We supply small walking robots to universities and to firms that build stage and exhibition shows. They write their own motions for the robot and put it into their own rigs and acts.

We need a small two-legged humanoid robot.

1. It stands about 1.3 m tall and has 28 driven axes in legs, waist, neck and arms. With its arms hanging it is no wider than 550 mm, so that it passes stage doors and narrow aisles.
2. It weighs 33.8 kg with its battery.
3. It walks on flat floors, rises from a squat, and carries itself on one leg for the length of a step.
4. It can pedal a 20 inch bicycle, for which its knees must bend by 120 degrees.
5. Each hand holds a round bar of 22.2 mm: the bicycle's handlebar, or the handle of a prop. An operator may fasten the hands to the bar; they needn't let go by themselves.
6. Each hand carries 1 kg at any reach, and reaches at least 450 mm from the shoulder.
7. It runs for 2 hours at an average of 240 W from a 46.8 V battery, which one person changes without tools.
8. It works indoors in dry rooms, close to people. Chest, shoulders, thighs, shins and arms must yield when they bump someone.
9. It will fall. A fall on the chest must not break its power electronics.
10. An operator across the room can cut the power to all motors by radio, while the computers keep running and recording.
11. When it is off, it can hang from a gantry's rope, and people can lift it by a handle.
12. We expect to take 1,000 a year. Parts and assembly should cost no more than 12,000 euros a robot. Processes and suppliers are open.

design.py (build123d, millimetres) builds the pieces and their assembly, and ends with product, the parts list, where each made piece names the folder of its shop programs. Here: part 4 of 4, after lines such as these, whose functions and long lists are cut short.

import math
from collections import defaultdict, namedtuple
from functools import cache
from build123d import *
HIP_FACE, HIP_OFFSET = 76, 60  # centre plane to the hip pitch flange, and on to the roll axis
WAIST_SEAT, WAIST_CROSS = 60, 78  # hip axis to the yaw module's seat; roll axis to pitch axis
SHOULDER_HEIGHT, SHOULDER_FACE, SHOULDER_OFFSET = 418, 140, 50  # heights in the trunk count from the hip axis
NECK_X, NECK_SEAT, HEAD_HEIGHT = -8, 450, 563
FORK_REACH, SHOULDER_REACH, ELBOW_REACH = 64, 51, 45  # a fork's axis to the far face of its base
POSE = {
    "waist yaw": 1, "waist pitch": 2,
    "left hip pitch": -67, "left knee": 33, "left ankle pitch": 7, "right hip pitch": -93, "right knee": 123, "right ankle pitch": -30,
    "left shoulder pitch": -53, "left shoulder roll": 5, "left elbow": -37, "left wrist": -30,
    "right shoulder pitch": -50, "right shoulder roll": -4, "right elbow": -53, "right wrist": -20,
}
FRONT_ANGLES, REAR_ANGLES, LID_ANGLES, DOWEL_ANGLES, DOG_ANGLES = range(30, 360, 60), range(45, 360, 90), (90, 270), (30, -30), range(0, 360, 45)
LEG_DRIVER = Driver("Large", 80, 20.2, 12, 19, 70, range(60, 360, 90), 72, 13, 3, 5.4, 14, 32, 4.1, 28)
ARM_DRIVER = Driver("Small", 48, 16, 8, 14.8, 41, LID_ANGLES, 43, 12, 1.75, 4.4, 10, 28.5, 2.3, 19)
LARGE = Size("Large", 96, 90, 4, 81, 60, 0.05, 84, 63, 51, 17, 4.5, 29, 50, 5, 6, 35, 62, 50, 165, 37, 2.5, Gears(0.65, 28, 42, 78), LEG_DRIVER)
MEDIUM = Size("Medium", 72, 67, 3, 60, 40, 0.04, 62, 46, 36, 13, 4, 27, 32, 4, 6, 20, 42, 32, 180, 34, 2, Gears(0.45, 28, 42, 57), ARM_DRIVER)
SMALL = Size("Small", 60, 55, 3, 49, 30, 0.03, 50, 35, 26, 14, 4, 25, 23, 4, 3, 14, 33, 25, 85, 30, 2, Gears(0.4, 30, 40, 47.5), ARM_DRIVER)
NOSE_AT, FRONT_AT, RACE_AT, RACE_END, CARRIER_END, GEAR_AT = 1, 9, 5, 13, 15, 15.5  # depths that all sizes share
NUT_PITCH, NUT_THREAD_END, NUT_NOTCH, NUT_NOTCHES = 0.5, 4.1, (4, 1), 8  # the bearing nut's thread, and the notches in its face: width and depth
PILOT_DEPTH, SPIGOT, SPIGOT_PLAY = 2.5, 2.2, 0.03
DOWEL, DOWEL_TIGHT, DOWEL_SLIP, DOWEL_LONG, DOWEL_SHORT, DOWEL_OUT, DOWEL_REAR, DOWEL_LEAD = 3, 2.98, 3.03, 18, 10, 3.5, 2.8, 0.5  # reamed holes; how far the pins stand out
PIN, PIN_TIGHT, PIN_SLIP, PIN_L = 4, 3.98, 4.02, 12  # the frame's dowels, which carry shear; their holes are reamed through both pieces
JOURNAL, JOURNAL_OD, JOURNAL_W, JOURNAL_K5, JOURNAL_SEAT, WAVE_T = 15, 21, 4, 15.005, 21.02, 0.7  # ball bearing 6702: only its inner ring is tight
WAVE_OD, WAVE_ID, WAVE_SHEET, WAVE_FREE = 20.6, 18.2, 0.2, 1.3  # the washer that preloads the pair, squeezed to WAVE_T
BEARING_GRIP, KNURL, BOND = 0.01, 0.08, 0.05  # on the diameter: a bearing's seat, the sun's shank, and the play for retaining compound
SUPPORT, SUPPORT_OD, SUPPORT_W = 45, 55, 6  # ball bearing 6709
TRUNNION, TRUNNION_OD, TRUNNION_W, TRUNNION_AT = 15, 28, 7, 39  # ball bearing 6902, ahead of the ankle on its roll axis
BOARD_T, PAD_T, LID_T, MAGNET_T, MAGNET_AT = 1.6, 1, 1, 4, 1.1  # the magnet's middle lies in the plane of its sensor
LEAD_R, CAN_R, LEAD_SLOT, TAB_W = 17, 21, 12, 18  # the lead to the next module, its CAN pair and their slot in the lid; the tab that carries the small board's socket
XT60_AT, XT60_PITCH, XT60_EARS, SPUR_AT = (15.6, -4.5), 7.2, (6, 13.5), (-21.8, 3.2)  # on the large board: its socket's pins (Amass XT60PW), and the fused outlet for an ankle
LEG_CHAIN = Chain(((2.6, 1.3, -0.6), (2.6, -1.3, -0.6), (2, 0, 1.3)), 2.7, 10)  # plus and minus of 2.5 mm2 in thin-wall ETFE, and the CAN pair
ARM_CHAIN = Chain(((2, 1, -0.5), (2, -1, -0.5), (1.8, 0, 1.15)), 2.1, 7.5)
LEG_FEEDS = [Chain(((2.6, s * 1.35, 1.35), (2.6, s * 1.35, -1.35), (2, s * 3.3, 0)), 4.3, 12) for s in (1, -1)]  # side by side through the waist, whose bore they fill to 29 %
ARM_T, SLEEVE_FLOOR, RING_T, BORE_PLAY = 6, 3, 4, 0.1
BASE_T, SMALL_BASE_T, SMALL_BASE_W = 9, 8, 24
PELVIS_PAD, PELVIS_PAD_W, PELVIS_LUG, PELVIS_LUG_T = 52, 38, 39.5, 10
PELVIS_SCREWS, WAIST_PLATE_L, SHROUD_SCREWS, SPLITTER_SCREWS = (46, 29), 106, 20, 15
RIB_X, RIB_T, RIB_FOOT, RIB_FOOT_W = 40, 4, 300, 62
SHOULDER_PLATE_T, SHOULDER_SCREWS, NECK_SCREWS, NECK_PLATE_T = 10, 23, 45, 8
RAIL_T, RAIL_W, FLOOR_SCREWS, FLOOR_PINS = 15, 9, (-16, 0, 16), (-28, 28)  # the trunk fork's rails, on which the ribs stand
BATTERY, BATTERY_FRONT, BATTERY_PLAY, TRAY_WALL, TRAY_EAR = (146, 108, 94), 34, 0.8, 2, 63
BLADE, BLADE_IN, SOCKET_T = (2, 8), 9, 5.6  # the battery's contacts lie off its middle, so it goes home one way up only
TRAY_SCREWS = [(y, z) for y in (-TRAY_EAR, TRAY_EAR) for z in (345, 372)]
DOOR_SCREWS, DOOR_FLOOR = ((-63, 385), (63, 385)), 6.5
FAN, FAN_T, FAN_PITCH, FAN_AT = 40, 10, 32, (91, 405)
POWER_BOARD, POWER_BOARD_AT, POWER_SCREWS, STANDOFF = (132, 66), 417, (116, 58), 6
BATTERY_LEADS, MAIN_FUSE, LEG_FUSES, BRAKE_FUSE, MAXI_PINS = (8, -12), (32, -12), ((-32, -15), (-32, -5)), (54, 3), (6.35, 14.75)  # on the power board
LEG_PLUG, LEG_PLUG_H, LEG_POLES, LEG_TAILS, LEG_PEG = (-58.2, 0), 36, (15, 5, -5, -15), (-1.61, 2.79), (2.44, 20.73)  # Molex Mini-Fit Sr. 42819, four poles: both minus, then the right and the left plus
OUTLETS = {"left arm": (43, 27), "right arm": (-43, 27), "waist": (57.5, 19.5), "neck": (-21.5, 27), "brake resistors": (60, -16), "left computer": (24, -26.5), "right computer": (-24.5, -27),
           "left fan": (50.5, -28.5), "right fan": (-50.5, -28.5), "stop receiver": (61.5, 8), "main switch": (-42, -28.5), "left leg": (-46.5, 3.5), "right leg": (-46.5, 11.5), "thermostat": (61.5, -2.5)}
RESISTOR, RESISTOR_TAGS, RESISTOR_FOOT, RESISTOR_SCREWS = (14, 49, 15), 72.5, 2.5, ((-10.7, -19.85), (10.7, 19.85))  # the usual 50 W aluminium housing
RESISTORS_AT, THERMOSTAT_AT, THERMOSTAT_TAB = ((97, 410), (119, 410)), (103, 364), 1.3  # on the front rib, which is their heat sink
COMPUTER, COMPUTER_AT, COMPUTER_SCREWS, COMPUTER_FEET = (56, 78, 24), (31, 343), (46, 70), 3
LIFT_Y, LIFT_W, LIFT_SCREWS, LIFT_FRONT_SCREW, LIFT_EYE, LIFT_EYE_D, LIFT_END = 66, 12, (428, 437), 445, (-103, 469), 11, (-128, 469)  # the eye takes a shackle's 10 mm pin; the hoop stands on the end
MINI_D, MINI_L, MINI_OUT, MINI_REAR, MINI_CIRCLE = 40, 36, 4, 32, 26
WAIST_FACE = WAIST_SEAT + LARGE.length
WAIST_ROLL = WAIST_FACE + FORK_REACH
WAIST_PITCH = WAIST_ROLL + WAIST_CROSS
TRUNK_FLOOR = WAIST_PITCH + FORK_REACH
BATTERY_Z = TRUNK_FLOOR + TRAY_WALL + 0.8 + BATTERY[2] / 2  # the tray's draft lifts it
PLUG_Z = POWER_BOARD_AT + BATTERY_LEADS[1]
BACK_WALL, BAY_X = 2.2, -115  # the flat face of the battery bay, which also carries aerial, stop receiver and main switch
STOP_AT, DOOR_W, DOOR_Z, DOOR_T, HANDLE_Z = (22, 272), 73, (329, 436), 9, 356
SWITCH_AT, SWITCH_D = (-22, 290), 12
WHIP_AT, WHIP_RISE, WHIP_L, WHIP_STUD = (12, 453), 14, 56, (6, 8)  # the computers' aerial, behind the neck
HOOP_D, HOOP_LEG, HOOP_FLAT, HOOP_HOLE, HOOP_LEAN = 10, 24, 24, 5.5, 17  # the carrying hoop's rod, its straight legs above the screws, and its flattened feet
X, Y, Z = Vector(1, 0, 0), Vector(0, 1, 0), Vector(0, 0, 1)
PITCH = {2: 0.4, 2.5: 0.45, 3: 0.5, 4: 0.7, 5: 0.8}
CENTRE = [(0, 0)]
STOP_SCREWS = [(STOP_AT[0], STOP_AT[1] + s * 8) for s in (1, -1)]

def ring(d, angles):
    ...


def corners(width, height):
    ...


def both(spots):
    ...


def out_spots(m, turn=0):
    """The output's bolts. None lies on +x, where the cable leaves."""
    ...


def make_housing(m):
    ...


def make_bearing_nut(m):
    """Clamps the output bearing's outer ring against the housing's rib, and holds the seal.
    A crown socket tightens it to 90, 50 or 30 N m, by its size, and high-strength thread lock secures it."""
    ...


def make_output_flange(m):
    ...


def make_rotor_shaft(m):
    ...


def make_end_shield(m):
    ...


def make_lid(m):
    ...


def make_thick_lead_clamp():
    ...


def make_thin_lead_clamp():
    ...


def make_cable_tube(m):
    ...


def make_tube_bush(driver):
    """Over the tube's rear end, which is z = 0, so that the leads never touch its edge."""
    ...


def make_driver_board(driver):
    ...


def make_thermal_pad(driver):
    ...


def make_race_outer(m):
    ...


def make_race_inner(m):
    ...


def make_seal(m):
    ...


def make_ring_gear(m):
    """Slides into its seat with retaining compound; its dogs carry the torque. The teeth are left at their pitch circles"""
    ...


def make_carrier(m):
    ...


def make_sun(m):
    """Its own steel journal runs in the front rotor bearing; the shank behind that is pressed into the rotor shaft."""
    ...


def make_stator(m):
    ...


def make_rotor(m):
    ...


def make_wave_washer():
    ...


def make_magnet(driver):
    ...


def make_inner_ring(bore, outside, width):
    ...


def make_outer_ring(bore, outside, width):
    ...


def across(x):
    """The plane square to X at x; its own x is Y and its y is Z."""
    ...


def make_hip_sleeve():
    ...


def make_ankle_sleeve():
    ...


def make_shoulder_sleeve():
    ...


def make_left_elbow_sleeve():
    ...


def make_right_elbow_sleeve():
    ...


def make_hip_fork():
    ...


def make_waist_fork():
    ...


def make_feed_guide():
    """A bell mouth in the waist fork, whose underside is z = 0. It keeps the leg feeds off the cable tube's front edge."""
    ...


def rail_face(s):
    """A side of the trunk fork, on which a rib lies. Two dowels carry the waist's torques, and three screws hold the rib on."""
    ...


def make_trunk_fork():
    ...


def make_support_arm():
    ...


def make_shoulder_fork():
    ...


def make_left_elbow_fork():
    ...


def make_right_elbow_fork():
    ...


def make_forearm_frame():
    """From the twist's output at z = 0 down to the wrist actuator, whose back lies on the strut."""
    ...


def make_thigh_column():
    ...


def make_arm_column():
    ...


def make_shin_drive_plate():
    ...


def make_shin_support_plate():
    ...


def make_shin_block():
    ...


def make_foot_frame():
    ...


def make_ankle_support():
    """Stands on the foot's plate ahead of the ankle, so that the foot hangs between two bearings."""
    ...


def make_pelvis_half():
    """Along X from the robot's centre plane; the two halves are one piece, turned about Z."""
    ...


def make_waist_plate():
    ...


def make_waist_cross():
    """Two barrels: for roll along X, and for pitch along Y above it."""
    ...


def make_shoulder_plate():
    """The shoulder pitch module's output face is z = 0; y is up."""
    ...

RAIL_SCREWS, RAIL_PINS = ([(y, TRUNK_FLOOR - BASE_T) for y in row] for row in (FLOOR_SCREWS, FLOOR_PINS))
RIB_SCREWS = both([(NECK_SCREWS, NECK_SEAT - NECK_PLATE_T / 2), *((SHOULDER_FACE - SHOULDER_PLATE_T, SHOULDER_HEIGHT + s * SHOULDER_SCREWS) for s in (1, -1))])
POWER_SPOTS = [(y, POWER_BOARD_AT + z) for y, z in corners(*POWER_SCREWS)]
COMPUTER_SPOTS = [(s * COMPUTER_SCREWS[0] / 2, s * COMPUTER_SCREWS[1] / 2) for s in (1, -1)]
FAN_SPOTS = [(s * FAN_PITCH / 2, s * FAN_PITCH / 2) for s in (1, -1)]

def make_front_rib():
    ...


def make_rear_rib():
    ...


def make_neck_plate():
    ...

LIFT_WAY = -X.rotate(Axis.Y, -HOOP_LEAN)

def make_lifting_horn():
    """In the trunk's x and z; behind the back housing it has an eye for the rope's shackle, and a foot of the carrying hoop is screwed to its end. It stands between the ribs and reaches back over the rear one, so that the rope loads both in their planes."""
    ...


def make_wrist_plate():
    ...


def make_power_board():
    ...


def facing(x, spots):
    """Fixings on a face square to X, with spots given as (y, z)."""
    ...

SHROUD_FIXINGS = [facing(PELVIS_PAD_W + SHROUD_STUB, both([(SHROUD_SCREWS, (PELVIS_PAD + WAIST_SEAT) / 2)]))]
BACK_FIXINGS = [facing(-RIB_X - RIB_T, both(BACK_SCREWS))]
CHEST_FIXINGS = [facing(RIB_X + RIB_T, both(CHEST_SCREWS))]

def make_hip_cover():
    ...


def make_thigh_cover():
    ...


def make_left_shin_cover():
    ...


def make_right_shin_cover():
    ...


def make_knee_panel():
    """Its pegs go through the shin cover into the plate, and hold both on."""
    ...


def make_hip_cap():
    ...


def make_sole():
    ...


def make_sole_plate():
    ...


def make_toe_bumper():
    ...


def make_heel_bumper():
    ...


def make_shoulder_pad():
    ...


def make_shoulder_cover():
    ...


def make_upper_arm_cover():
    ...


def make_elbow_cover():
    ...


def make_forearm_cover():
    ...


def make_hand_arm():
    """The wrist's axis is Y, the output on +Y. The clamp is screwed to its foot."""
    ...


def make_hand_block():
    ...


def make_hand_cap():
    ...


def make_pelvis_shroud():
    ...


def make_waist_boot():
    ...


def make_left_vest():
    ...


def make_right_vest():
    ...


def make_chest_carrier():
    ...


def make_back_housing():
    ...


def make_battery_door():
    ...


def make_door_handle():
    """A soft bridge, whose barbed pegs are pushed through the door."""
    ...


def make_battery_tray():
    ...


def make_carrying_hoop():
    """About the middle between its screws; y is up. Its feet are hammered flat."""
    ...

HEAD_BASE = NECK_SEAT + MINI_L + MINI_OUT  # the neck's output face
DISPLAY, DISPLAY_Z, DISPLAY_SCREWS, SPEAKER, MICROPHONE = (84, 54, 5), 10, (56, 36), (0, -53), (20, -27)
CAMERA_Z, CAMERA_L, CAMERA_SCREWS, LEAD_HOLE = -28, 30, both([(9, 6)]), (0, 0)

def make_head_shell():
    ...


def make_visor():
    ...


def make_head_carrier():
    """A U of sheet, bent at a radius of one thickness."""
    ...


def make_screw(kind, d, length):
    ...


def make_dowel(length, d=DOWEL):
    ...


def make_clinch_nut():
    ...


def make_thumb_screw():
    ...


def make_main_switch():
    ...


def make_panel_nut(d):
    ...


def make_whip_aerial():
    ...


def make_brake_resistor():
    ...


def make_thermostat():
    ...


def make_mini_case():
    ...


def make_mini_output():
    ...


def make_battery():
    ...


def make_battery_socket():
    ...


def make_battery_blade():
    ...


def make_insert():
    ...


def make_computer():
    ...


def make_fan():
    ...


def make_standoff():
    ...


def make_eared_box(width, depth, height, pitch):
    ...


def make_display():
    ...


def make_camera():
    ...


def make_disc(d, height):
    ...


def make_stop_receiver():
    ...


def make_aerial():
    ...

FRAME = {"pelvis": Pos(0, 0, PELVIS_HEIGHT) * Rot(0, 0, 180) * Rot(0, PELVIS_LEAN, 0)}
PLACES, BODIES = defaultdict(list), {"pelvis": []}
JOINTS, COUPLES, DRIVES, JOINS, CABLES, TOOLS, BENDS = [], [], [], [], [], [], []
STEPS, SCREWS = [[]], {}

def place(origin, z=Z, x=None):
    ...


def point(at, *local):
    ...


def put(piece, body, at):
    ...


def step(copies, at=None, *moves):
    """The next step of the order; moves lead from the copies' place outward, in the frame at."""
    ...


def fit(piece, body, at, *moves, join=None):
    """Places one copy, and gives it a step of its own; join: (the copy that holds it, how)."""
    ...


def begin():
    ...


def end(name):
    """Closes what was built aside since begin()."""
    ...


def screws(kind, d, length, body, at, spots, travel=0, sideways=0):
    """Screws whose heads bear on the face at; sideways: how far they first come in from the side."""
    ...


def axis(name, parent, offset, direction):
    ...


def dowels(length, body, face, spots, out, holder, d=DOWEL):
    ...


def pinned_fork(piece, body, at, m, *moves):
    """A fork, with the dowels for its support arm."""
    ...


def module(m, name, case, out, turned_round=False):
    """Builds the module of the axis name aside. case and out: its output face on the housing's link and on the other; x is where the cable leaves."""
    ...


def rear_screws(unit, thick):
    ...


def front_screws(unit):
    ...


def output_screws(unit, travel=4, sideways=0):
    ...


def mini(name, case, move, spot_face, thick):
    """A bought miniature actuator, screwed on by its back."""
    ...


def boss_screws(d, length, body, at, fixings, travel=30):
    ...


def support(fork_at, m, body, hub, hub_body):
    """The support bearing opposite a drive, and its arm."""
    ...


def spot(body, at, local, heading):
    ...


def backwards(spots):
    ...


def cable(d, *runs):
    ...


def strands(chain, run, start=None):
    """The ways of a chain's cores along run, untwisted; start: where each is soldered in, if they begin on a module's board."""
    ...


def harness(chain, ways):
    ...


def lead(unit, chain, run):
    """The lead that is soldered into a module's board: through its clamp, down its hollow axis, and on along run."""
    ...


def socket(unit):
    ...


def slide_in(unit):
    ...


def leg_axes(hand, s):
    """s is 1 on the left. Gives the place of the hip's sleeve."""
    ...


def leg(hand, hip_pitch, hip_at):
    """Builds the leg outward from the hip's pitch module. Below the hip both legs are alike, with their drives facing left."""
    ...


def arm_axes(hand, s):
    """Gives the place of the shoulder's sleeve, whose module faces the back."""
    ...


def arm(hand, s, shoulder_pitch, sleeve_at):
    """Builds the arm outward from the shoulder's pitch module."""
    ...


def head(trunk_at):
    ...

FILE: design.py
def lay_out():
    pelvis, trunk = FRAME["pelvis"], "waist pitch"
    waist_at = axis("waist yaw", "pelvis", Z * WAIST_ROLL, Z)
    cross_at = axis("waist roll", "waist yaw", Vector(), X)
    trunk_at = axis(trunk, "waist roll", Z * WAIST_CROSS, Y) * Pos(0, 0, -WAIST_PITCH)
    axis("neck", trunk, Vector(NECK_X, 0, HEAD_BASE - WAIST_PITCH), Z)
    legs, arms = [leg_axes("left", 1), leg_axes("right", -1)], [arm_axes("left", 1), arm_axes("right", -1)]
    waist_fork, trunk_fork = waist_at, trunk_at * place(Z * WAIST_PITCH, -Z, Y)

    # Trunk cage
    shoulders = []
    for s, (name, sleeve_at) in zip((1, -1), arms):
        plate_at = trunk_at * place((0, s * SHOULDER_FACE, SHOULDER_HEIGHT), Y * s, -X * s)
        unit = module(MEDIUM, name, trunk_at * place((0, s * SHOULDER_FACE, SHOULDER_HEIGHT), Y * s, X.rotate(Axis.Y, -60)), sleeve_at * place(Z * SHOULDER_OFFSET, -Z, -X))
        begin()
        fit("Shoulder plate", trunk, plate_at)
        step(unit.group, unit.case, -Z * 20)
        front_screws(unit)
        shoulders.append((unit, plate_at, end(name + " drive")))
    begin()
    fit("Neck plate", trunk, trunk_at * Pos(0, 0, NECK_SEAT - NECK_PLATE_T))
    mini("neck", trunk_at * Pos(NECK_X, 0, HEAD_BASE), Z * 10, Location(), 3)
    neck_group = end("neck drive")
    front_at, rear_at = trunk_at * place(X * RIB_X, X, Y), trunk_at * place(-X * RIB_X, -X, -Y)
    begin()
    fit("Battery tray", trunk, trunk_at)
    socket_at = trunk_at * place((BATTERY_FRONT, 0, PLUG_Z), X, Y)
    step([put("Battery socket", trunk, socket_at), *(put("Battery blade", trunk, socket_at * Pos(*p)) for p in both([(BATTERY_LEADS[0], 0)]))], socket_at, Z * 15)
    tray_group = end("battery tray")
    begin()
    floor = pinned_fork("Trunk fork", trunk, trunk_fork, MEDIUM)
    for s in (1, -1):
        dowels(PIN_L, trunk, trunk_fork * rail_face(s).location, [(x, 0) for x in FLOOR_PINS], RIB_T, floor, PIN)
    under = trunk_at * place(Z * (TRUNK_FLOOR - BASE_T), -Z, Y)
    fit("Inertial sensor", trunk, under, Z * 10)
    screws("ISO4762", 3, 8, trunk, under * Pos(0, 0, 3), both([(15, 0)]))
    fit("Rear rib", trunk, rear_at, Z * 10)
    screws("ISO7380", 4, 12, trunk, rear_at * Pos(0, 0, RIB_T), RAIL_SCREWS)
    for group, at, spots in ((neck_group, front_at, RIB_SCREWS[:2]), (shoulders[0][2], front_at, RIB_SCREWS[3::2]), (shoulders[1][2], front_at, RIB_SCREWS[2::2])):
        step(group, at, Z * 90)
        screws("ISO7380", 4, 10, trunk, rear_at * Pos(0, 0, RIB_T), spots)
    for s in (1, -1):
        fit("Lifting horn", trunk, trunk_at * Pos(0, s * LIFT_Y, 0), Z * 40)
    screws("ISO7380", 4, 10, trunk, rear_at * Pos(0, 0, RIB_T), both([(LIFT_Y, z) for z in LIFT_SCREWS]))
    fit("Front rib", trunk, front_at, Z * 10)
    screws("ISO7380", 4, 12, trunk, front_at * Pos(0, 0, RIB_T), RAIL_SCREWS)
    screws("ISO7380", 4, 10, trunk, front_at * Pos(0, 0, RIB_T), RIB_SCREWS + both([(LIFT_Y, LIFT_FRONT_SCREW)]))
    step(tray_group, trunk_at, -X * 110)
    screws("ISO4762", 3, 8, trunk, rear_at * Pos(0, 0, RIB_T + 3), TRAY_SCREWS)
    on_front = front_at * Pos(0, 0, RIB_T)
    for p in RESISTORS_AT:
        fit("Brake resistor", trunk, on_front * Pos(*p), Z * 18)
        screws("ISO4762", 3, 6, trunk, on_front * Pos(*p, RESISTOR_FOOT), RESISTOR_SCREWS, 12)
    fit("Thermostat", trunk, on_front * Pos(*THERMOSTAT_AT), Z * 10)
    screws("ISO4762", 3, 6, trunk, on_front * Pos(0, 0, THERMOSTAT_TAB), [THERMOSTAT_AT])
    for s in (1, -1):
        fit("Computer", trunk, on_front * Pos(s * COMPUTER_AT[0], COMPUTER_AT[1], COMPUTER_FEET), Z * 10)
        screws("ISO4762", 3, 10, trunk, on_front * Pos(s * COMPUTER_AT[0], COMPUTER_AT[1], COMPUTER_FEET + 3), COMPUTER_SPOTS, 22)
        fit("Fan", trunk, rear_at * Pos(s * FAN_AT[0], FAN_AT[1], RIB_T), Z * 10)
        screws("ISO4762", 3, 14, trunk, rear_at * Pos(s * FAN_AT[0], FAN_AT[1], RIB_T + FAN_T), FAN_SPOTS)
    step([put("Standoff", trunk, on_front * Pos(*p)) for p in POWER_SPOTS], on_front, Z * 10)
    fit("Power board", trunk, on_front * Pos(0, POWER_BOARD_AT, STANDOFF), Z * 10)
    screws("ISO7380", 3, 6, trunk, on_front * Pos(0, 0, STANDOFF + BOARD_T), POWER_SPOTS)
    cage_group = end("trunk cage")

    # Waist cross and pelvis
    rolling = module(MEDIUM, "waist roll", cross_at * place(X * MEDIUM.face, X, -Y), waist_fork * place(X * MEDIUM.face, X, -Z), True)
    pitching = module(MEDIUM, trunk, cross_at * place((0, MEDIUM.face, WAIST_CROSS), Y, -X), trunk_fork * place(X * MEDIUM.face, X, -Z))
    begin()
    cross = fit("Waist cross", "waist roll", cross_at)
    slide_in(rolling)
    slide_in(pitching)
    cross_group = end("waist cross")
    yawing = module(LARGE, "waist yaw", pelvis * place(Z * WAIST_FACE, Z, Y), waist_at * place(-Z * FORK_REACH, Z, Y))
    begin()
    fit("Waist plate", "pelvis", pelvis * Pos(0, 0, PELVIS_PAD))
    step(yawing.group, yawing.case, Z * 10)
    rear_screws(yawing, SLEEVE_FLOOR)
    under = pelvis * place(Z * PELVIS_PAD, -Z)
    fit("Bus splitter", "pelvis", under, Z * 10)
    screws("ISO4762", 3, 8, "pelvis", under * Pos(0, 0, 3), both([(SPLITTER_SCREWS, 0)]))
    waist_group = end("waist drive")
    hips = []
    for s, (name, hip_at) in zip((1, -1), legs):
        half_at = pelvis * place((0, 0, 0), Z, Y * s)
        unit = module(LARGE, name, half_at * place(X * HIP_FACE, X, Y), hip_at * place(Z * HIP_OFFSET, -Z, -X))
        begin()
        fit("Pelvis half", "pelvis", half_at)
        step(unit.group, unit.case, -Z * 80)
        front_screws(unit)
        hips.append((unit, half_at, end(name + " drive")))
    step(hips[0][2])
    step(hips[1][2], hips[1][1], X * 20)
    for _, half_at, _ in hips:
        screws("ISO4762", 4, 20, "pelvis", half_at * across(PELVIS_LUG_T).location, [(PELVIS_LUG, -PELVIS_LUG)])
    step(waist_group, pelvis, Z * 20)
    screws("ISO4762", 5, 16, "pelvis", pelvis * Pos(0, 0, WAIST_SEAT), corners(2 * PELVIS_SCREWS[1], 2 * PELVIS_SCREWS[0]))
    for turn in (0, 180):
        fit("Pelvis shroud", "pelvis", pelvis * Rot(0, 0, turn), X * 66)
        boss_screws(3, 14, "pelvis", pelvis * Rot(0, 0, turn), SHROUD_FIXINGS)
    yoke = pinned_fork("Waist fork", "waist yaw", waist_fork, MEDIUM, Z * 10)
    output_screws(yawing)
    fit("Feed guide", "waist yaw", yawing.out, Z * 16, join=(yoke, "glue"))
    step(cross_group, waist_fork, -X * 4, Z * 80)
    output_screws(rolling)
    support(waist_fork, MEDIUM, "waist yaw", cross, "waist roll")
    boot = fit("Waist boot", "waist yaw", waist_at * Pos(0, 0, -WAIST_ROLL), Z * 190, join=(yoke, "glue"))
    step(cage_group, trunk_fork, X * 4, -Z * 80)
    output_screws(pitching)
    support(trunk_fork, MEDIUM, trunk, cross, "waist roll")

    # Trunk covers, head, limbs
    bay_at = trunk_at * facing(BAY_X, [])[0].location
    on_bay = lambda y, z, depth=0: bay_at * Pos(-y, z, -depth)
    begin()
    housing = fit("Back housing", trunk, trunk_at)
    for p in DOOR_SCREWS:
        fit("Insert", trunk, on_bay(*p), Z * 8, join=(housing, "press"))  # melted in with a hot tip
    for piece, nut, p in (("Main switch", "Switch nut", SWITCH_AT), ("Whip aerial", "Aerial nut", WHIP_AT)):
        fit(piece, trunk, on_bay(*p), Z * 22)
        fit(nut, trunk, on_bay(*p, BACK_WALL), -Z * 20)
    step([put("Stop receiver", trunk, on_bay(*STOP_AT)), put("Aerial", trunk, trunk_at * place((BAY_X - 9, STOP_AT[0], STOP_AT[1] + 14), Z, Y))], bay_at, Z * 10)
    screws("ISO4762", 3, 8, trunk, trunk_at * across(BAY_X + BACK_WALL).location, STOP_SCREWS)
    step(end("back"), trunk_at, -X * 170)
    boss_screws(3, 8, trunk, trunk_at, BACK_FIXINGS, 60)
    feet = trunk_at * place((LIFT_END[0], 0, LIFT_END[1]), LIFT_WAY, -Y)
    fit("Carrying hoop", trunk, feet * Pos(0, 0, 0.2 * HOOP_D), Z * 30)
    screws("ISO4762", 5, 16, trunk, feet * Pos(0, 0, 0.4 * HOOP_D), both([(LIFT_Y, 0)]))
    head(trunk_at)
    fit("Chest carrier", trunk, trunk_at, X * 60)
    boss_screws(3, 8, trunk, trunk_at, CHEST_FIXINGS, 60)
    halves = [fit(name + " vest", trunk, trunk_at, Y * s * 160, join=(housing, "glue")) for s, name in ((1, "Left"), (-1, "Right"))]  # hook-and-loop tape on the housing's flanks
    JOINS.append([*halves, "press"])
    BENDS.extend([boot, half] for half in halves)
    fit("Battery", trunk, trunk_at * Pos(BATTERY_FRONT - BATTERY[0] / 2, 0, BATTERY_Z), -X * 170)
    begin()
    door = fit("Battery door", trunk, bay_at)
    fit("Door handle", trunk, bay_at * Pos(0, HANDLE_Z, DOOR_T), Z * 10, join=(door, "snap"))
    step(end("door"), bay_at, Z * 20)
    step([put("Thumb screw", trunk, on_bay(*p, -DOOR_FLOOR)) for p in DOOR_SCREWS], trunk_at, -X * 25)
    for hand, (unit, *_), (_, hip_at) in zip(("left", "right"), hips, legs):
        leg(hand, unit, hip_at)
    for hand, s, (unit, *_), (_, sleeve_at) in zip(("left", "right"), (1, -1), shoulders, arms):
        arm(hand, s, unit, sleeve_at)

    # Cables in the trunk: the plugs stand on the power board, and each lead bows back through a window of the front rib
    inside = lambda *run: [spot(trunk, trunk_at, *p) for p in run]
    board = RIB_X + RIB_T + STANDOFF + BOARD_T

    def bow(at, plug, y, z, rise=0):
        """From the outlet at, whose plug stands so high, over to (y, z) in the rib's plane; rise: to clear a taller plug."""
        a, b = Vector(board + plug + rise, at[0], POWER_BOARD_AT + at[1]), Vector(board + plug + rise, y, z)
        along, r = (b - a).normalized(), min((b - a).length / 2, 10)
        top = [(a + (X + along) * r, along)] + [(b + (X - along) * r, along)] * ((b - a).length > 2 * r + 1)
        return inside((a - X * (plug / 2 + rise), X), (a, X), *top, (b, -X), ((RIB_X + RIB_T + 2, y, z), -X))

    for s, hand, (unit, *_) in zip((1, -1), ("left", "right"), shoulders):
        harness(ARM_CHAIN, strands(ARM_CHAIN, bow(OUTLETS[hand + " arm"], 17, s * 82.6, 454) + inside(((27, s * 82.6, 454), -X)) + socket(unit)))
        cable(5, inside(*(((x, s * BATTERY_LEADS[0], PLUG_Z), X) for x in (BATTERY_FRONT + SOCKET_T + 2, board - BOARD_T))))
        y, z = OUTLETS[hand + " computer"]
        cable(3, inside(((board + 9, y, POWER_BOARD_AT + z), X), ((board + 17, y, POWER_BOARD_AT + z), X), ((board + 28, y + s * 11, 392), (0, s, 0)), ((board + 20, y + s * 21, 388), (-1, 0.2 * s, -0.7)),
                        ((board + 13, y + s * 22, 373), -Z)))
        for dz in (-0.6, 0.6):
            y, z = OUTLETS[hand + " fan"]
            cable(1.1, bow((y, z + dz), 8, s * 69, POWER_BOARD_AT + z + dz), inside(((-30, s * 64, 394 + dz), -X), ((-44, s * 64, 394 + dz), -X), ((-50, s * 71, 394 + dz), Y * s)))
    cable(2, inside(*(((x, 0, PLUG_Z), X) for x in (BATTERY_FRONT + SOCKET_T, board - BOARD_T))))  # the pack's CAN pair
    run = inside(((24, 67, 392), (-0.6, 0, -1)), ((10, 58, 325), (-0.2, -0.2, -1)), ((0, MEDIUM.face + 9, WAIST_PITCH + 11.5), -Z), ((0, MEDIUM.face - PILOT_DEPTH, WAIST_PITCH), -Y))
    harness(ARM_CHAIN, lead(pitching, ARM_CHAIN, backwards(bow(OUTLETS["waist"], 17, 72, 427) + run)))
    run = (((-39, -23.4, WAIST_CROSS), -X), ((-50, -29, 62), (0, -0.5, -1)), ((-44, -44, WAIST_CROSS / 2), (0.4, -0.4, -1)), ((-29, -50, 16), (0.5, 0, -1)), ((-23.4, -39, 0), Y))
    harness(ARM_CHAIN, strands(ARM_CHAIN, backwards(socket(pitching)) + [spot("waist roll", cross_at, *p) for p in run] + socket(rolling)))
    down = (inside(((18, -67, 376), (-0.5, 0, -1)), ((-10, -80, 338), -Z), ((14, -76, 300), (0.4, 0.3, -1)))  # a slack bow, for the waist's tilts
            + [spot("waist roll", cross_at, (0, -56, 44), -Z)]
            + [spot("waist yaw", waist_at, (0, y, z - WAIST_ROLL), heading) for y, z, heading in ((-48, 164, -Z), (-30, 146, Y), (-16, 146, Y), (0, 130, -Z))]
            + [spot("pelvis", pelvis, (0, 0, z), -Z) for z in (WAIST_SEAT + 4, PELVIS_PAD)])
    for feed, hand, poles, level in zip(LEG_FEEDS, ("left", "right"), (LEG_POLES[::-2], LEG_POLES[2::-2]), (408, 419)):
        heads = [*(bow((LEG_PLUG[0], z), LEG_PLUG_H, -71, POWER_BOARD_AT + z - 9) for z in poles), bow(OUTLETS[hand + " leg"], 8, -75, level, 22)]
        harness(feed, [a + b for a, b in zip(heads, strands(feed, down))])
    for s, (unit, *_) in zip((1, -1), hips):
        run = (((-s * 6, 0, PELVIS_PAD - 11), -Z), ((-s * 20, 0, 22), (-s, 0, -0.6)), ((-s * 46, 0, 10), (-s, 0, -0.3)), ((-s * 56, s * 5, 1.5), (0, s * 0.7, -1)), ((-s * 46, s * 10.5, -3), (s, 0, 0.3)))
        harness(LEG_CHAIN, strands(LEG_CHAIN, [spot("pelvis", pelvis, *p) for p in run] + socket(unit)))
    pads = [point(yawing.case, x, -y, -LARGE.floor - PAD_T - BOARD_T) for x, y in (*LEG_DRIVER.leads, (-CAN_R, 0))]
    harness(LEG_CHAIN, strands(LEG_CHAIN, [spot("pelvis", pelvis, *p) for p in (((0, -LEAD_R, WAIST_SEAT + 6), -Z), ((0, -5, PELVIS_PAD - 1.4), Y))], pads))
    cable(3, bow(OUTLETS["neck"], 17, 0, 453.5), inside(((22, 0, HEAD_BASE - 22), -X), ((NECK_X + MINI_D / 2 - 4, 0, HEAD_BASE - 22), -X)))
    cable(2, inside(((11, 0, TRUNK_FLOOR - BASE_T - 5), X), ((30, -16, 308), (1, -0.6, -1)), ((46, -36, 294), X), ((56, -42, 313), Z)))  # inertial sensor
    cable(1.2, inside(((62, 53, 373), Z), ((62, 67, 385), (0, 1, 0.6)), ((42, 75, 402), -X), ((12, 68, 428), (-1, -0.3, 1)), ((-12, 56, 446), (-1, 0, 0.8)), ((-42, 54, 456), -X),
                      ((-74, 26, 453), (-1, -0.8, 0)), ((BAY_X + WHIP_STUD[1], *WHIP_AT), -X)))  # the whip aerial's lead
    cable(4, inside(((56, 18, 313), -Z), ((56, 0, 293), -Y), ((56, -18, 313), Z)))  # Ethernet
    for s, name, (y, z), x, d, cores in ((1, "stop receiver", STOP_AT, BAY_X, 2, (0,)), (-1, "main switch", SWITCH_AT, BAY_X + 19, 1, (-0.6, 0.6))):
        for dy in cores:
            run = (((4, s * 62 + dy, 374), (-0.6, 0, -1)), ((-24, s * 68 + dy, 316), (-0.5, 0, -1)), ((-58, s * 46 + dy, 284), (-1, -s * 0.5, -0.2)), ((x + 14, y + dy, z), -X), ((x, y + dy, z), -X))
            cable(d, bow((OUTLETS[name][0] + 3 * dy, OUTLETS[name][1]), 8, s * 74 + dy, 415 if s == 1 else 386), inside(*run))
    (y, z), (near, level), far, tags = OUTLETS["brake resistors"], RESISTORS_AT[0], RESISTORS_AT[1][0], RIB_X + RIB_T + RESISTOR[2] / 2
    for s in (1, -1):  # the two resistors lie side by side, and a link joins each pair of tags
        pole, tag = POWER_BOARD_AT + z + s * XT60_PITCH / 2, level + s * RESISTOR_TAGS / 2
        run = (((board + 13, y, pole), X), ((board + 26, y, pole), X), ((board + 34, y + 7, pole + s * 6), (0, 1, s)), ((board + 28, 80, tag - s * 10), (-0.5, 1, s * 0.7)), ((tags + 1, near, tag - s * 3), -X))
        cable(2.2, inside(*run))
        cable(2.2, inside(((tags, near, tag), s * Z), ((tags, (near + far) / 2, tag + s * 9), Y), ((tags, far, tag), -s * Z)))
        (ty, tz), legs = OUTLETS["thermostat"], (RIB_X + RIB_T + 2.6, THERMOSTAT_AT[0] - 19, THERMOSTAT_AT[1] + s * 2.54)
        cable(1, bow((ty, tz + s * 0.6), 8, 72 + s * 0.6, 404)[:3], inside(((60, 72 + s * 0.6, 385), (-0.5, 0, -1)), (legs, Y)))


def copies(piece, shape):
    return [at * shape for at in PLACES[piece]]


def fasteners(piece):
    return copies(piece, make_screw(*SCREWS[piece][:3]))


def stance(**angles):
    return {name.replace("_", " "): angle - POSE.get(name.replace("_", " "), 0) for name, angle in angles.items()}


def made(material, finish, *names):
    return {name: {"folder": name.lower().replace(" ", "_"), "material": material, "finish": finish} for name in names}


def bought(what, material, finish, grams, threads=()):
    return {"bought": what, "material": material, "finish": finish, "grams": grams} | ({"threads": list(threads)} if threads else {})


def threads(d, spots, start, stop, male=False, pitch=None):
    return [{"male": male, "d": d, "pitch": pitch or PITCH[d], "from": [round(x, 3), round(y, 3), start], "to": [round(x, 3), round(y, 3), stop]} for x, y in spots]


def module_pieces(m, motor, peak, grams):
    n, g = m.name + " ", m.gears
    motor = f"frameless torque motor {m.stator} x {m.stack}, bore {m.hub}, 48 V, {motor}, Hall sensors"  # the two larger motors and the gear sets are made to order by their suppliers
    gears = f"planetary reducer, two-stage component set {g.od}, {g.ratio:g} to 1, module {g.module}, {g.sun}, {g.planet} and {g.ring} teeth, four planets, peak {peak} N m"
    race = f"crossed roller bearing {m.race} x {m.race_od} x {RACE_END - RACE_AT}"
    parts = {"stator": (motor, "laminated silicon steel, copper", "copper"), "rotor": (motor, "steel ring with neodymium magnets", "nickel"),
             "ring gear": (gears, "nitrided steel", "blackened steel"), "planet carrier": (gears, "case-hardened steel", "steel"), "sun pinion": (gears, "case-hardened steel", "steel"),
             "output bearing outer ring": (race, "bearing steel", "ground steel"), "output bearing inner ring": (race, "bearing steel", "ground steel"),
             "lip seal": (f"rotary shaft seal {m.race + 5} x {m.race + 11} x 3", "rubber NBR", "black rubber")}
    pieces = ({n + part: bought(*what, mass) for (part, what), mass in zip(parts.items(), grams)}
              | made(ALLOY, BLACK, n + "housing", n + "bearing nut", n + "end shield") | made(ALLOY, "aluminium", n + "output flange", n + "rotor shaft")
              | made(SHEET_ALLOY, BLACK, n + "lid") | made("stainless steel 304", "stainless steel", n + "cable tube"))
    pieces[n + "planet carrier"]["threads"] = threads(m.out_screw, out_spots(m), -FRONT_AT, -CARRIER_END)
    pieces[n + "housing"]["threads"] = threads(m.nut, CENTRE, -NOSE_AT, -NUT_THREAD_END, pitch=NUT_PITCH)
    pieces[n + "bearing nut"]["threads"] = threads(m.nut, CENTRE, -NOSE_AT, 0.3 - NUT_THREAD_END, True, NUT_PITCH)
    return pieces


def module_tolerances(m):
    """Housing and end shield meet at a spigot and a dowel. The output bearing's seat is never larger than drawn."""
    joint = [-m.circle / 2, 0, -m.case_end]
    pins = lambda d, depth, angles: [{"at": [round(x, 3), round(y, 3), -depth], "d": d, "position": 0.02} for x, y in ring(m.circle, angles)]
    race = {"at": [(m.race_od - m.grip) / 2, 0, -FRONT_AT], "size": [-0.02, 0]}
    return {m.name + " housing": {"datums": [joint, [(m.stator + BOND) / 2, 0, 2 - m.case_end]], "features": [*pins(DOWEL_SLIP, m.case_end - 3, [-DOWEL_ANGLES[0]]), race]},
            m.name + " end shield": {"datums": [joint, [m.stator / 2 + 0.01, 0, 0.6 - m.case_end]], "features": pins(DOWEL_TIGHT, m.case_end + 3, DOWEL_ANGLES)}}


def driver_pieces(driver, grams):
    n = driver.name + " "
    return (made("FR4", "green", n + "driver board") | made("silicone", "light blue rubber", n + "thermal pad") | made("PA6", "grey plastic", n + "tube bush")
            | {n + "encoder magnet": bought(f"encoder ring magnet {driver.magnet} x {driver.tube} x {MAGNET_T}, magnetised across", "neodymium", "nickel", grams)})


ALLOY, STRUCTURAL, SHEET_ALLOY, BLACK = "aluminium 7075-T6", "aluminium 6061-T6", "aluminium 5052-H32", "#202124 anodised"
MINI = "joint actuator 40 x 40, 48 V, strain wave 50 to 1, 2 N m, peak 4.8 N m, with driver and absolute encoder"
SOCKET = "blade battery socket, two poles, 60 A, with signal contacts"
WHIP = "whip aerial 2.4 GHz with bulkhead stud M6, nut and coaxial lead"
RECEIVER = "radio emergency stop receiver 868 MHz with stub aerial and stop button, two contacts, 12 V 0.5 W, and its hand transmitter"
SWITCH = "latching push switch M12 with its nut, 60 V 0.5 A"
BALLS = {6702: ("ball bearing 6702 2Z, 15 x 21 x 4", 1.5, 1.9), 6709: ("thin section ball bearing 6709 2RS, 45 x 55 x 6", 11, 14),
         6902: ("ball bearing 6902 2RS, 15 x 28 x 7", 7, 10)}

if __name__ == "__main__":
    lay_out()
    assembly = Compound(children=[
        *copies("Small housing", make_housing(SMALL)),  # Small housing
        *copies("Small lip seal", make_seal(SMALL)),  # Small lip seal
        *copies("Small output bearing outer ring", make_race_outer(SMALL)),  # Small output bearing outer ring
        *copies("Small output bearing inner ring", make_race_inner(SMALL)),  # Small output bearing inner ring
        *copies("Small output flange", make_output_flange(SMALL)),  # Small output flange
        *copies("Small cable tube", make_cable_tube(SMALL)),  # Small cable tube
        *copies("Small ring gear", make_ring_gear(SMALL)),  # Small ring gear
        *copies("Small planet carrier", make_carrier(SMALL)),  # Small planet carrier
        *copies("Small sun pinion", make_sun(SMALL)),  # Small sun pinion
        *copies("Small bearing nut", make_bearing_nut(SMALL)),  # Small bearing nut
        *copies("Dowel 3x18", make_dowel(DOWEL_LONG)),  # Dowel 3x18
        *copies("Dowel 3x10", make_dowel(DOWEL_SHORT)),  # Dowel 3x10
        *copies("Dowel 4x12", make_dowel(PIN_L, PIN)),  # Dowel 4x12
        *copies("Clinch nut M2.5", make_clinch_nut()),  # Clinch nut M2.5
        *copies("Thin lead clamp", make_thin_lead_clamp()),  # Thin lead clamp
        *copies("Thick lead clamp", make_thick_lead_clamp()),  # Thick lead clamp
        *copies("Wave washer", make_wave_washer()),  # Wave washer
        *copies("Bearing 6702 outer ring", make_outer_ring(JOURNAL, JOURNAL_OD, JOURNAL_W)),  # Bearing 6702 outer ring
        *copies("Bearing 6702 inner ring", make_inner_ring(JOURNAL, JOURNAL_OD, JOURNAL_W)),  # Bearing 6702 inner ring
        *copies("Small stator", make_stator(SMALL)),  # Small stator
        *copies("Small rotor", make_rotor(SMALL)),  # Small rotor
        *copies("Small rotor shaft", make_rotor_shaft(SMALL)),  # Small rotor shaft
        *copies("Small end shield", make_end_shield(SMALL)),  # Small end shield

        *copies("Small thermal pad", make_thermal_pad(ARM_DRIVER)),  # Small thermal pad
        *copies("Small driver board", make_driver_board(ARM_DRIVER)),  # Small driver board
        *copies("Small encoder magnet", make_magnet(ARM_DRIVER)),  # Small encoder magnet
        *copies("Small tube bush", make_tube_bush(ARM_DRIVER)),  # Small tube bush
        *copies("Small lid", make_lid(SMALL)),  # Small lid
        *copies("Medium housing", make_housing(MEDIUM)),  # Medium housing
        *copies("Medium lip seal", make_seal(MEDIUM)),  # Medium lip seal
        *copies("Medium output bearing outer ring", make_race_outer(MEDIUM)),  # Medium output bearing outer ring
        *copies("Medium output bearing inner ring", make_race_inner(MEDIUM)),  # Medium output bearing inner ring
        *copies("Medium output flange", make_output_flange(MEDIUM)),  # Medium output flange
        *copies("Medium cable tube", make_cable_tube(MEDIUM)),  # Medium cable tube
        *copies("Medium ring gear", make_ring_gear(MEDIUM)),  # Medium ring gear
        *copies("Medium planet carrier", make_carrier(MEDIUM)),  # Medium planet carrier
        *copies("Medium sun pinion", make_sun(MEDIUM)),  # Medium sun pinion
        *copies("Medium stator", make_stator(MEDIUM)),  # Medium stator
        *copies("Medium rotor", make_rotor(MEDIUM)),  # Medium rotor
        *copies("Medium rotor shaft", make_rotor_shaft(MEDIUM)),  # Medium rotor shaft
        *copies("Medium end shield", make_end_shield(MEDIUM)),  # Medium end shield
        *copies("Medium lid", make_lid(MEDIUM)),  # Medium lid
        *copies("Medium bearing nut", make_bearing_nut(MEDIUM)),  # Medium bearing nut
        *copies("Foot frame", make_foot_frame()),  # Foot frame
        *copies("Ankle sleeve", make_ankle_sleeve()),  # Ankle sleeve
        *copies("Bearing 6902 outer ring", make_outer_ring(TRUNNION, TRUNNION_OD, TRUNNION_W)),  # Bearing 6902 outer ring
        *copies("Bearing 6902 inner ring", make_inner_ring(TRUNNION, TRUNNION_OD, TRUNNION_W)),  # Bearing 6902 inner ring
        *copies("Ankle support", make_ankle_support()),  # Ankle support
        *copies("Sole", make_sole()),  # Sole
        *copies("Hip fork", make_hip_fork()),  # Hip fork
        *copies("Large housing", make_housing(LARGE)),  # Large housing
        *copies("Large lip seal", make_seal(LARGE)),  # Large lip seal
        *copies("Large output bearing outer ring", make_race_outer(LARGE)),  # Large output bearing outer ring
        *copies("Large output bearing inner ring", make_race_inner(LARGE)),  # Large output bearing inner ring
        *copies("Large output flange", make_output_flange(LARGE)),  # Large output flange
        *copies("Large cable tube", make_cable_tube(LARGE)),  # Large cable tube
        *copies("Large ring gear", make_ring_gear(LARGE)),  # Large ring gear
        *copies("Large planet carrier", make_carrier(LARGE)),  # Large planet carrier
        *copies("Large sun pinion", make_sun(LARGE)),  # Large sun pinion
        *copies("Large stator", make_stator(LARGE)),  # Large stator
        *copies("Large rotor", make_rotor(LARGE)),  # Large rotor
        *copies("Large rotor shaft", make_rotor_shaft(LARGE)),  # Large rotor shaft
        *copies("Large end shield", make_end_shield(LARGE)),  # Large end shield
        *copies("Large lid", make_lid(LARGE)),  # Large lid
        *copies("Large bearing nut", make_bearing_nut(LARGE)),  # Large bearing nut
        *copies("Large thermal pad", make_thermal_pad(LEG_DRIVER)),  # Large thermal pad
        *copies("Large driver board", make_driver_board(LEG_DRIVER)),  # Large driver board
        *copies("Large encoder magnet", make_magnet(LEG_DRIVER)),  # Large encoder magnet
        *copies("Large tube bush", make_tube_bush(LEG_DRIVER)),  # Large tube bush
        *copies("Thigh column", make_thigh_column()),  # Thigh column
        *copies("Hip and knee sleeve", make_hip_sleeve()),  # Hip and knee sleeve
        *copies("Shin drive plate", make_shin_drive_plate()),  # Shin drive plate
        *copies("Shin block", make_shin_block()),  # Shin block
        *copies("Bearing 6709 outer ring", make_outer_ring(SUPPORT, SUPPORT_OD, SUPPORT_W)),  # Bearing 6709 outer ring
        *copies("Bearing 6709 inner ring", make_inner_ring(SUPPORT, SUPPORT_OD, SUPPORT_W)),  # Bearing 6709 inner ring
        *copies("Shin support plate", make_shin_support_plate()),  # Shin support plate
        *copies("Left shin cover", make_left_shin_cover()),  # Left shin cover
        *copies("Knee panel", make_knee_panel()),  # Knee panel
        *copies("Right shin cover", make_right_shin_cover()),  # Right shin cover
        *copies("Shoulder fork", make_shoulder_fork()),  # Shoulder fork
        *copies("Arm column", make_arm_column()),  # Arm column
        *copies("Left elbow sleeve", make_left_elbow_sleeve()),  # Left elbow sleeve
        *copies("Left elbow fork", make_left_elbow_fork()),  # Left elbow fork
        *copies("Forearm frame", make_forearm_frame()),  # Forearm frame
        *copies("Miniature actuator case", make_mini_case()),  # Miniature actuator case
        *copies("Miniature actuator output", make_mini_output()),  # Miniature actuator output
        *copies("Hand arm", make_hand_arm()),  # Hand arm
        *copies("Wrist plate", make_wrist_plate()),  # Wrist plate
        *copies("Right elbow sleeve", make_right_elbow_sleeve()),  # Right elbow sleeve
        *copies("Right elbow fork", make_right_elbow_fork()),  # Right elbow fork
        *copies("Shoulder plate", make_shoulder_plate()),  # Shoulder plate
        *copies("Neck plate", make_neck_plate()),  # Neck plate
        *copies("Rear rib", make_rear_rib()),  # Rear rib
        *copies("Lifting horn", make_lifting_horn()),  # Lifting horn
        *copies("Trunk fork", make_trunk_fork()),  # Trunk fork
        *copies("Inertial sensor", make_eared_box(22, 22, 10, 30)),  # Inertial sensor
        *copies("Front rib", make_front_rib()),  # Front rib
        *copies("Battery tray", make_battery_tray()),  # Battery tray
        *copies("Battery socket", make_battery_socket()),  # Battery socket
        *copies("Battery blade", make_battery_blade()),  # Battery blade
        *copies("Insert", make_insert()),  # Insert
        *copies("Computer", make_computer()),  # Computer
        *copies("Fan", make_fan()),  # Fan
        *copies("Brake resistor", make_brake_resistor()),  # Brake resistor
        *copies("Thermostat", make_thermostat()),  # Thermostat
        *copies("Standoff", make_standoff()),  # Standoff
        *copies("Power board", make_power_board()),  # Power board
        *copies("Waist cross", make_waist_cross()),  # Waist cross
        *copies("Waist plate", make_waist_plate()),  # Waist plate
        *copies("Bus splitter", make_eared_box(22, 10, 11, 2 * SPLITTER_SCREWS)),  # Bus splitter
        *copies("Pelvis half", make_pelvis_half()),  # Pelvis half
        *copies("Pelvis shroud", make_pelvis_shroud()),  # Pelvis shroud
        *copies("Waist fork", make_waist_fork()),  # Waist fork
        *copies("Feed guide", make_feed_guide()),  # Feed guide
        *copies("Support arm", make_support_arm()),  # Support arm
        *copies("Waist boot", make_waist_boot()),  # Waist boot
        *copies("Main switch", make_main_switch()),  # Main switch
        *copies("Switch nut", make_panel_nut(SWITCH_D)),  # Switch nut
        *copies("Whip aerial", make_whip_aerial()),  # Whip aerial
        *copies("Aerial nut", make_panel_nut(WHIP_STUD[0])),  # Aerial nut
        *copies("Head carrier", make_head_carrier()),  # Head carrier
        *copies("Face display", make_display()),  # Face display
        *copies("Camera", make_camera()),  # Camera
        *copies("Speaker", make_disc(28, 5)),  # Speaker
        *copies("Microphone", make_disc(6, 3)),  # Microphone
        *copies("Head shell", make_head_shell()),  # Head shell
        *copies("Visor", make_visor()),  # Visor
        *copies("Stop receiver", make_stop_receiver()),  # Stop receiver
        *copies("Aerial", make_aerial()),  # Aerial
        *copies("Battery", make_battery()),  # Battery
        *copies("Battery door", make_battery_door()),  # Battery door
        *copies("Thumb screw", make_thumb_screw()),  # Thumb screw
        *copies("Door handle", make_door_handle()),  # Door handle
        *copies("Hip cap", make_hip_cap()),  # Hip cap
        *copies("Shoulder sleeve", make_shoulder_sleeve()),  # Shoulder sleeve
        *copies("Sole plate", make_sole_plate()),  # Sole plate
        *copies("Toe bumper", make_toe_bumper()),  # Toe bumper
        *copies("Heel bumper", make_heel_bumper()),  # Heel bumper
        *copies("Hip cover", make_hip_cover()),  # Hip cover
        *copies("Thigh cover", make_thigh_cover()),  # Thigh cover
        *copies("Shoulder pad", make_shoulder_pad()),  # Shoulder pad
        *copies("Shoulder cover", make_shoulder_cover()),  # Shoulder cover
        *copies("Upper arm cover", make_upper_arm_cover()),  # Upper arm cover
        *copies("Elbow cover", make_elbow_cover()),  # Elbow cover
        *copies("Forearm cover", make_forearm_cover()),  # Forearm cover
        *copies("Hand block", make_hand_block()),  # Hand block
        *copies("Hand cap", make_hand_cap()),  # Hand cap
        *copies("Left vest", make_left_vest()),  # Left vest
        *copies("Right vest", make_right_vest()),  # Right vest
        *copies("Chest carrier", make_chest_carrier()),  # Chest carrier
        *copies("Back housing", make_back_housing()),  # Back housing
        *copies("Carrying hoop", make_carrying_hoop()),  # Carrying hoop
        *fasteners("Cap screw M4x50, thread lock"),  # Cap screw M4x50, thread lock
        *fasteners("Cap screw M2.5x8, thread lock"),  # Cap screw M2.5x8, thread lock
        *fasteners("Button screw M3x12, thread lock"),  # Button screw M3x12, thread lock
        *fasteners("Button screw M3x20, thread lock"),  # Button screw M3x20, thread lock
        *fasteners("Button screw M3x25, thread lock"),  # Button screw M3x25, thread lock
        *fasteners("Button screw M3x6, thread lock"),  # Button screw M3x6, thread lock
        *fasteners("Button screw M3x8, thread lock"),  # Button screw M3x8, thread lock
        *fasteners("Button screw M4x10, thread lock"),  # Button screw M4x10, thread lock
        *fasteners("Button screw M4x12, thread lock"),  # Button screw M4x12, thread lock
        *fasteners("Button screw M4x20, thread lock"),  # Button screw M4x20, thread lock
        *fasteners("Button screw M4x25, thread lock"),  # Button screw M4x25, thread lock
        *fasteners("Cap screw M2.5x16, thread lock"),  # Cap screw M2.5x16, thread lock
        *fasteners("Cap screw M2.5x6, thread lock"),  # Cap screw M2.5x6, thread lock
        *fasteners("Cap screw M2x5, thread lock"),  # Cap screw M2x5, thread lock
        *fasteners("Cap screw M3x10, thread lock"),  # Cap screw M3x10, thread lock
        *fasteners("Cap screw M3x14, thread lock"),  # Cap screw M3x14, thread lock
        *fasteners("Cap screw M3x6, thread lock"),  # Cap screw M3x6, thread lock
        *fasteners("Cap screw M3x8, thread lock"),  # Cap screw M3x8, thread lock
        *fasteners("Cap screw M4x10, thread lock"),  # Cap screw M4x10, thread lock
        *fasteners("Cap screw M4x16, thread lock"),  # Cap screw M4x16, thread lock
        *fasteners("Cap screw M4x20, thread lock"),  # Cap screw M4x20, thread lock
        *fasteners("Cap screw M5x16, thread lock"),  # Cap screw M5x16, thread lock
        *fasteners("Cap screw M5x20, thread lock"),  # Cap screw M5x20, thread lock
        *fasteners("Tapping screw 2.9x9.5"),  # Tapping screw 2.9x9.5
    ])

    product = {
        "name": "Humanoid biped robot, 1.3 m, 28 axes",
        "yearly": 1000,
        "pieces": {
            **module_pieces(LARGE, "1.8 N m, peak 5.1 N m, 2900 rpm", 130, (350, 112, 115, 235, 8, 48, 42, 3)),
            **module_pieces(MEDIUM, "0.72 N m, peak 2.05 N m, 3200 rpm", 55, (160, 52, 76, 108, 4.4, 36, 29, 2)),
            **module_pieces(SMALL, "0.42 N m, peak 1.2 N m, 3800 rpm", 28, (112, 42, 38, 64, 3.2, 28, 22, 1.5)),
            **driver_pieces(LEG_DRIVER, 5.1), **driver_pieces(ARM_DRIVER, 3.6),
            **{f"Bearing {n} {which} ring": bought(what, "bearing steel", "ground steel", g) for n, (what, *grams) in BALLS.items() for which, g in zip(("inner", "outer"), grams)},
            **{piece: {"bought": size, "finish": "blackened steel"} for piece, (*_, size) in SCREWS.items()},
            **made(ALLOY, BLACK, "Pelvis half", "Waist plate", "Waist fork", "Waist cross", "Trunk fork", "Support arm", "Hip and knee sleeve", "Hip fork", "Thigh column",
                   "Shin drive plate", "Shin support plate", "Shin block", "Ankle sleeve", "Ankle support", "Foot frame", "Sole plate", "Arm column"),
            **made(ALLOY, "#eeeae6 paint", "Hand arm"),
            **made(STRUCTURAL, BLACK, "Front rib", "Rear rib", "Shoulder plate", "Neck plate", "Lifting horn", "Shoulder sleeve", "Shoulder fork",
                   "Left elbow sleeve", "Right elbow sleeve", "Left elbow fork", "Right elbow fork", "Forearm frame"),
            **made(SHEET_ALLOY, "#8b8d90 anodised", "Wrist plate"),
            **made(SHEET_ALLOY, BLACK, "Head carrier"),
            **made(STRUCTURAL, BLACK, "Carrying hoop"),
            **made("foam", "#eeeae6 plastic", "Left vest", "Right vest", "Shoulder pad", "Hip cover", "Thigh cover", "Left shin cover", "Right shin cover"),
            **made("foam", "#1d1e20 plastic", "Toe bumper", "Heel bumper"),
            **made("TPU", "#eeeae6 plastic", "Shoulder cover", "Upper arm cover", "Elbow cover", "Forearm cover", "Door handle"),
            **made("TPU", "#1d1e20 plastic", "Pelvis shroud", "Hip cap"),
            **made("TPU", "#9c9e9a plastic", "Knee panel"),
            **made("PA6-GF30", "#eeeae6 plastic", "Hand block", "Hand cap"),
            **made("PC-ABS V0", "#1d1e20 plastic", "Chest carrier", "Back housing", "Battery door", "Battery tray"),
            **made("PC", "#0e0f11 gloss plastic", "Head shell", "Visor"),
            **made("PA6", "grey plastic", "Thin lead clamp", "Thick lead clamp"),
            **made("PA12", "grey plastic", "Feed guide"),
            **made("rubber CR", "black rubber", "Waist boot"),
            **made("rubber NR", "black rubber", "Sole"),
            **made("FR4", "green", "Power board"),
            **{f"Dowel {d}x{n}": bought(f"hardened dowel pin {d} m6 x {n}, steel, ISO 8734", "hardened steel, 60 HRC", "ground steel", round(0.0061 * d * d * n, 2))
               for d, n in ((DOWEL, DOWEL_LONG), (DOWEL, DOWEL_SHORT), (PIN, PIN_L))},
            "Clinch nut M2.5": {"bought": "CLINCH M2.5"},
            "Wave washer": bought(f"wave spring washer for bearing 6702, {WAVE_OD} x {WAVE_ID} x {WAVE_SHEET}, free height {WAVE_FREE}, 15 N", "spring steel", "bright steel", 0.12) | {"flexible": True},
            "Miniature actuator case": bought(MINI, "aluminium", BLACK, 125, threads(3, ring(MINI_REAR, REAR_ANGLES), -MINI_OUT - MINI_L, 7 - MINI_OUT - MINI_L)),
            "Miniature actuator output": bought(MINI, "steel", "steel", 25, threads(3, ring(MINI_CIRCLE, REAR_ANGLES), 0, -7)),
            "Battery": bought("lithium-ion battery pack 13S, 46.8 V 10.5 Ah, 490 Wh, 80 A peak, with protection board that opens at 35 A lasting, thermistor, CAN and pull bar", "cells in a PC-ABS V0 case", "dark grey plastic", 2500),
            "Battery socket": bought(SOCKET, "PBT-GF30 V0", "black plastic", 8),
            "Battery blade": bought(SOCKET, "brass", "brass", 2),
            "Insert": {"bought": "INSERT M3x5"},
            "Computer": bought("eight-core computer with heat sink, three CAN FD ports, Ethernet and radio, 12 V 12 W", "aluminium", "dark grey paint", 130),
            "Inertial sensor": bought("inertial sensor, six axes, 5 V 0.3 W", "aluminium", "red paint", 12),
            "Bus splitter": bought("potted bus splitter, two feeds in and three leads out, 60 V 60 A with CAN", "PA6", "orange plastic", 8),
            "Fan": bought("axial fan 40 x 40 x 10, 12 V 1 W, 11 m3/h", "PBT-GF30", "black plastic", 17),
            "Standoff": bought("male-female hexagon standoff M3 x 6 + 6, brass", "brass", "brass", 1.3, threads(3, CENTRE, 0, -6, True) + threads(3, CENTRE, STANDOFF, STANDOFF - 5.2)),
            "Face display": bought("colour display 3.5 inch with USB hub and audio, 12 V 2 W", "glass, FR4", "black plastic", 38, threads(2, corners(*DISPLAY_SCREWS), 0, 4)),
            "Camera": bought("USB colour camera module, 120 degree lens, 5 V 1 W", "FR4, plastic", "black plastic", 9, threads(2, CAMERA_SCREWS, 0, 4)),
            "Speaker": bought("enclosed speaker 28 x 5, 4 ohm 2 W", "ABS, steel", "black plastic", 6),
            "Microphone": bought("electret microphone 6 x 3", "aluminium", "aluminium", 0.3),
            "Stop receiver": bought(RECEIVER, "ABS", "black plastic", 18, threads(3, [(0, z - STOP_AT[1]) for _, z in STOP_SCREWS], 0, 7)),
            "Main switch": bought(SWITCH, "aluminium", BLACK, 5, threads(SWITCH_D, CENTRE, 0, -13, True, 0.75)),
            "Switch nut": bought(SWITCH, "brass", "nickel", 1, threads(SWITCH_D, CENTRE, 0, -2, pitch=0.75)),
            "Whip aerial": bought(WHIP, "TPU, brass", "black plastic", 5, threads(WHIP_STUD[0], CENTRE, 0, -WHIP_STUD[1], True, 0.75)),
            "Aerial nut": bought(WHIP, "brass", "nickel", 0.5, threads(WHIP_STUD[0], CENTRE, 0, -2, pitch=0.75)),
            "Brake resistor": bought("aluminium-housed wirewound resistor 2.7 ohm 50 W", "aluminium", BLACK, 32),
            "Thermostat": bought("bimetal thermostat in a TO-220 case, opens at 80 C, gold contacts", "PPS, nickel-plated copper", "black plastic", 2),
            "Thumb screw": bought("knurled thumb screw M3 x 12, with collar, head 12 x 7.5", "stainless steel 303", "blackened steel", 3.8, threads(3, CENTRE, 0, -12, True)),
            "Aerial": bought(RECEIVER, "ABS", "white plastic", 6),
        },
        "bodies": BODIES,
        "joins": JOINS,
        "joints": JOINTS,
        "couples": COUPLES,
        "drives": DRIVES,
        "tools": TOOLS,
        "bends": BENDS,
        "tolerances": {"together": [*([f"{fork} fork", "Support arm"] for fork in ("Hip", "Waist", "Trunk")), ["Trunk fork", "Front rib"], ["Trunk fork", "Rear rib"],
                                    ["Shin block", "Shin drive plate"], ["Shin block", "Shin support plate"]],
                       **module_tolerances(LARGE), **module_tolerances(MEDIUM), **module_tolerances(SMALL)},
        "balances": True,
        # Rails: battery, 46.8 V (54.6 V full), 80 A peak, through the socket's two blades and two 6 mm2 leads to the power board. It is charged off the robot.
        #   Motor rail, 46.8 V, 20 A lasting, 80 A peak, which the controller shares out: a 60 A MAXI fuse and a surge clamp, then two switches in series, one for each contact of the stop receiver.
        #   The motion computer reads both switches back. Above 56 V a chopper puts the two brake resistors across the rail: 1.35 ohm, 42 A, 2.4 kW, on a 30 A fuse, an XT60 and 1.5 mm2.
        #   Its watch opens both switches after 0.4 s on end (950 J, of the 2500 J that the pair bears) or 1 % of the time (24 W), and so does the thermostat beside them at 80 C.
        #   12 V, 3 A, from the power board's 75 V converter, which the main switch starts: two computers, two fans, stop receiver, head. Without it the motor rail stays off.
        # Each of the 25 motors has its driver board behind it, which reads the stator's Hall sensors and the output's magnet; there are no brakes.
        # A lead is soldered into each board, is clamped on the lid, runs down its hollow axis and is plugged in at the next module's rim.
        #   Legs: a feed each, 50 A MAXI fuse, 2.5 mm2 a pole (35 A lasting, 80 A for the 0.3 s of a jump; one large motor at full torque and speed takes 33 A).
        #   The fuses are for short circuits; a lasting overload ends at the pack's 35 A. The ankles hang on a 12 A fuse on the knee's board.
        #   Both feeds rise from the splitter through the waist, and end in crimped contacts that click into one Mini-Fit Sr. plug after threading, and come out again with its tool.
        #   The waist yaw's lead plugs into the splitter, on the right feed. From there down the plugs are XT60, soldered on when the module is built.
        #   Arms, waist pitch and roll: a 12 A fuse each, 2 x 0.5 mm2 and two contacts a pole (13 A lasting); wrists end the arm chains. Neck: 3 A fuse, 3 mm lead.
        #   Six CAN FD buses. Right (motion) computer: left leg; right leg with waist yaw; waist tilts with battery. Left computer: each arm; neck. Ethernet joins the two.
        #   Each bus has 120 ohm at both ends: on the power board or in the battery, and on its last drive, whose solder bridge is closed.
        #   Head: 3 mm USB and 12 V cable from the left computer to the display, and leads on to camera, speaker and microphone.
        #   Inertial sensor: 2 mm lead to the motion computer. Whip aerial: coaxial lead to the left computer. Stop receiver, main switch, fans, brake resistors and thermostat: leads to the power board.
        #   The cores lie loose from clamp to plug, so that a joint's twist spreads over their whole length. Crimped contacts are pushed into their plugs after threading.
        #   Plugs, cable ties and the glass-fibre sleeving at metal edges are left undrawn
        "cables": CABLES,
        "order": STEPS[0],
        "show": [
            {"move": stance(left_hip_pitch=-93, left_knee=115, left_ankle_pitch=-28, right_hip_pitch=-67, right_knee=35, right_ankle_pitch=5, waist_yaw=6), "seconds": 1},
            {"move": stance(left_hip_pitch=-67, left_knee=33, left_ankle_pitch=7, right_hip_pitch=-93, right_knee=115, right_ankle_pitch=-28, waist_yaw=-6), "seconds": 1},
            {"move": stance(left_hip_pitch=-70, left_hip_roll=10, left_hip_yaw=14, left_knee=62, left_ankle_pitch=-19, left_ankle_roll=-8, right_hip_pitch=-70, right_hip_roll=-10, right_hip_yaw=-14,
                            right_knee=62, right_ankle_pitch=-19, right_ankle_roll=8, waist_yaw=20, waist_pitch=-7, waist_roll=-6, neck=30,
                            left_shoulder_pitch=-20, left_shoulder_roll=100, left_shoulder_yaw=70, left_elbow=-95, left_forearm_twist=60, left_wrist=20,
                            right_shoulder_pitch=-10, right_shoulder_roll=-20, right_shoulder_yaw=20, right_elbow=-70, right_forearm_twist=-40, right_wrist=10), "seconds": 1.6},
            {"move": stance(left_elbow=-45, left_wrist=-20, waist_yaw=-20, waist_roll=6, neck=-25), "seconds": 1},
            {"move": {j["name"]: 0 for j in JOINTS if "range" in j}, "seconds": 1.4},
        ],
        "spec": {"grams": 33800, "volts": 46.8, "watts": 240, "run_hours": 2},
    }
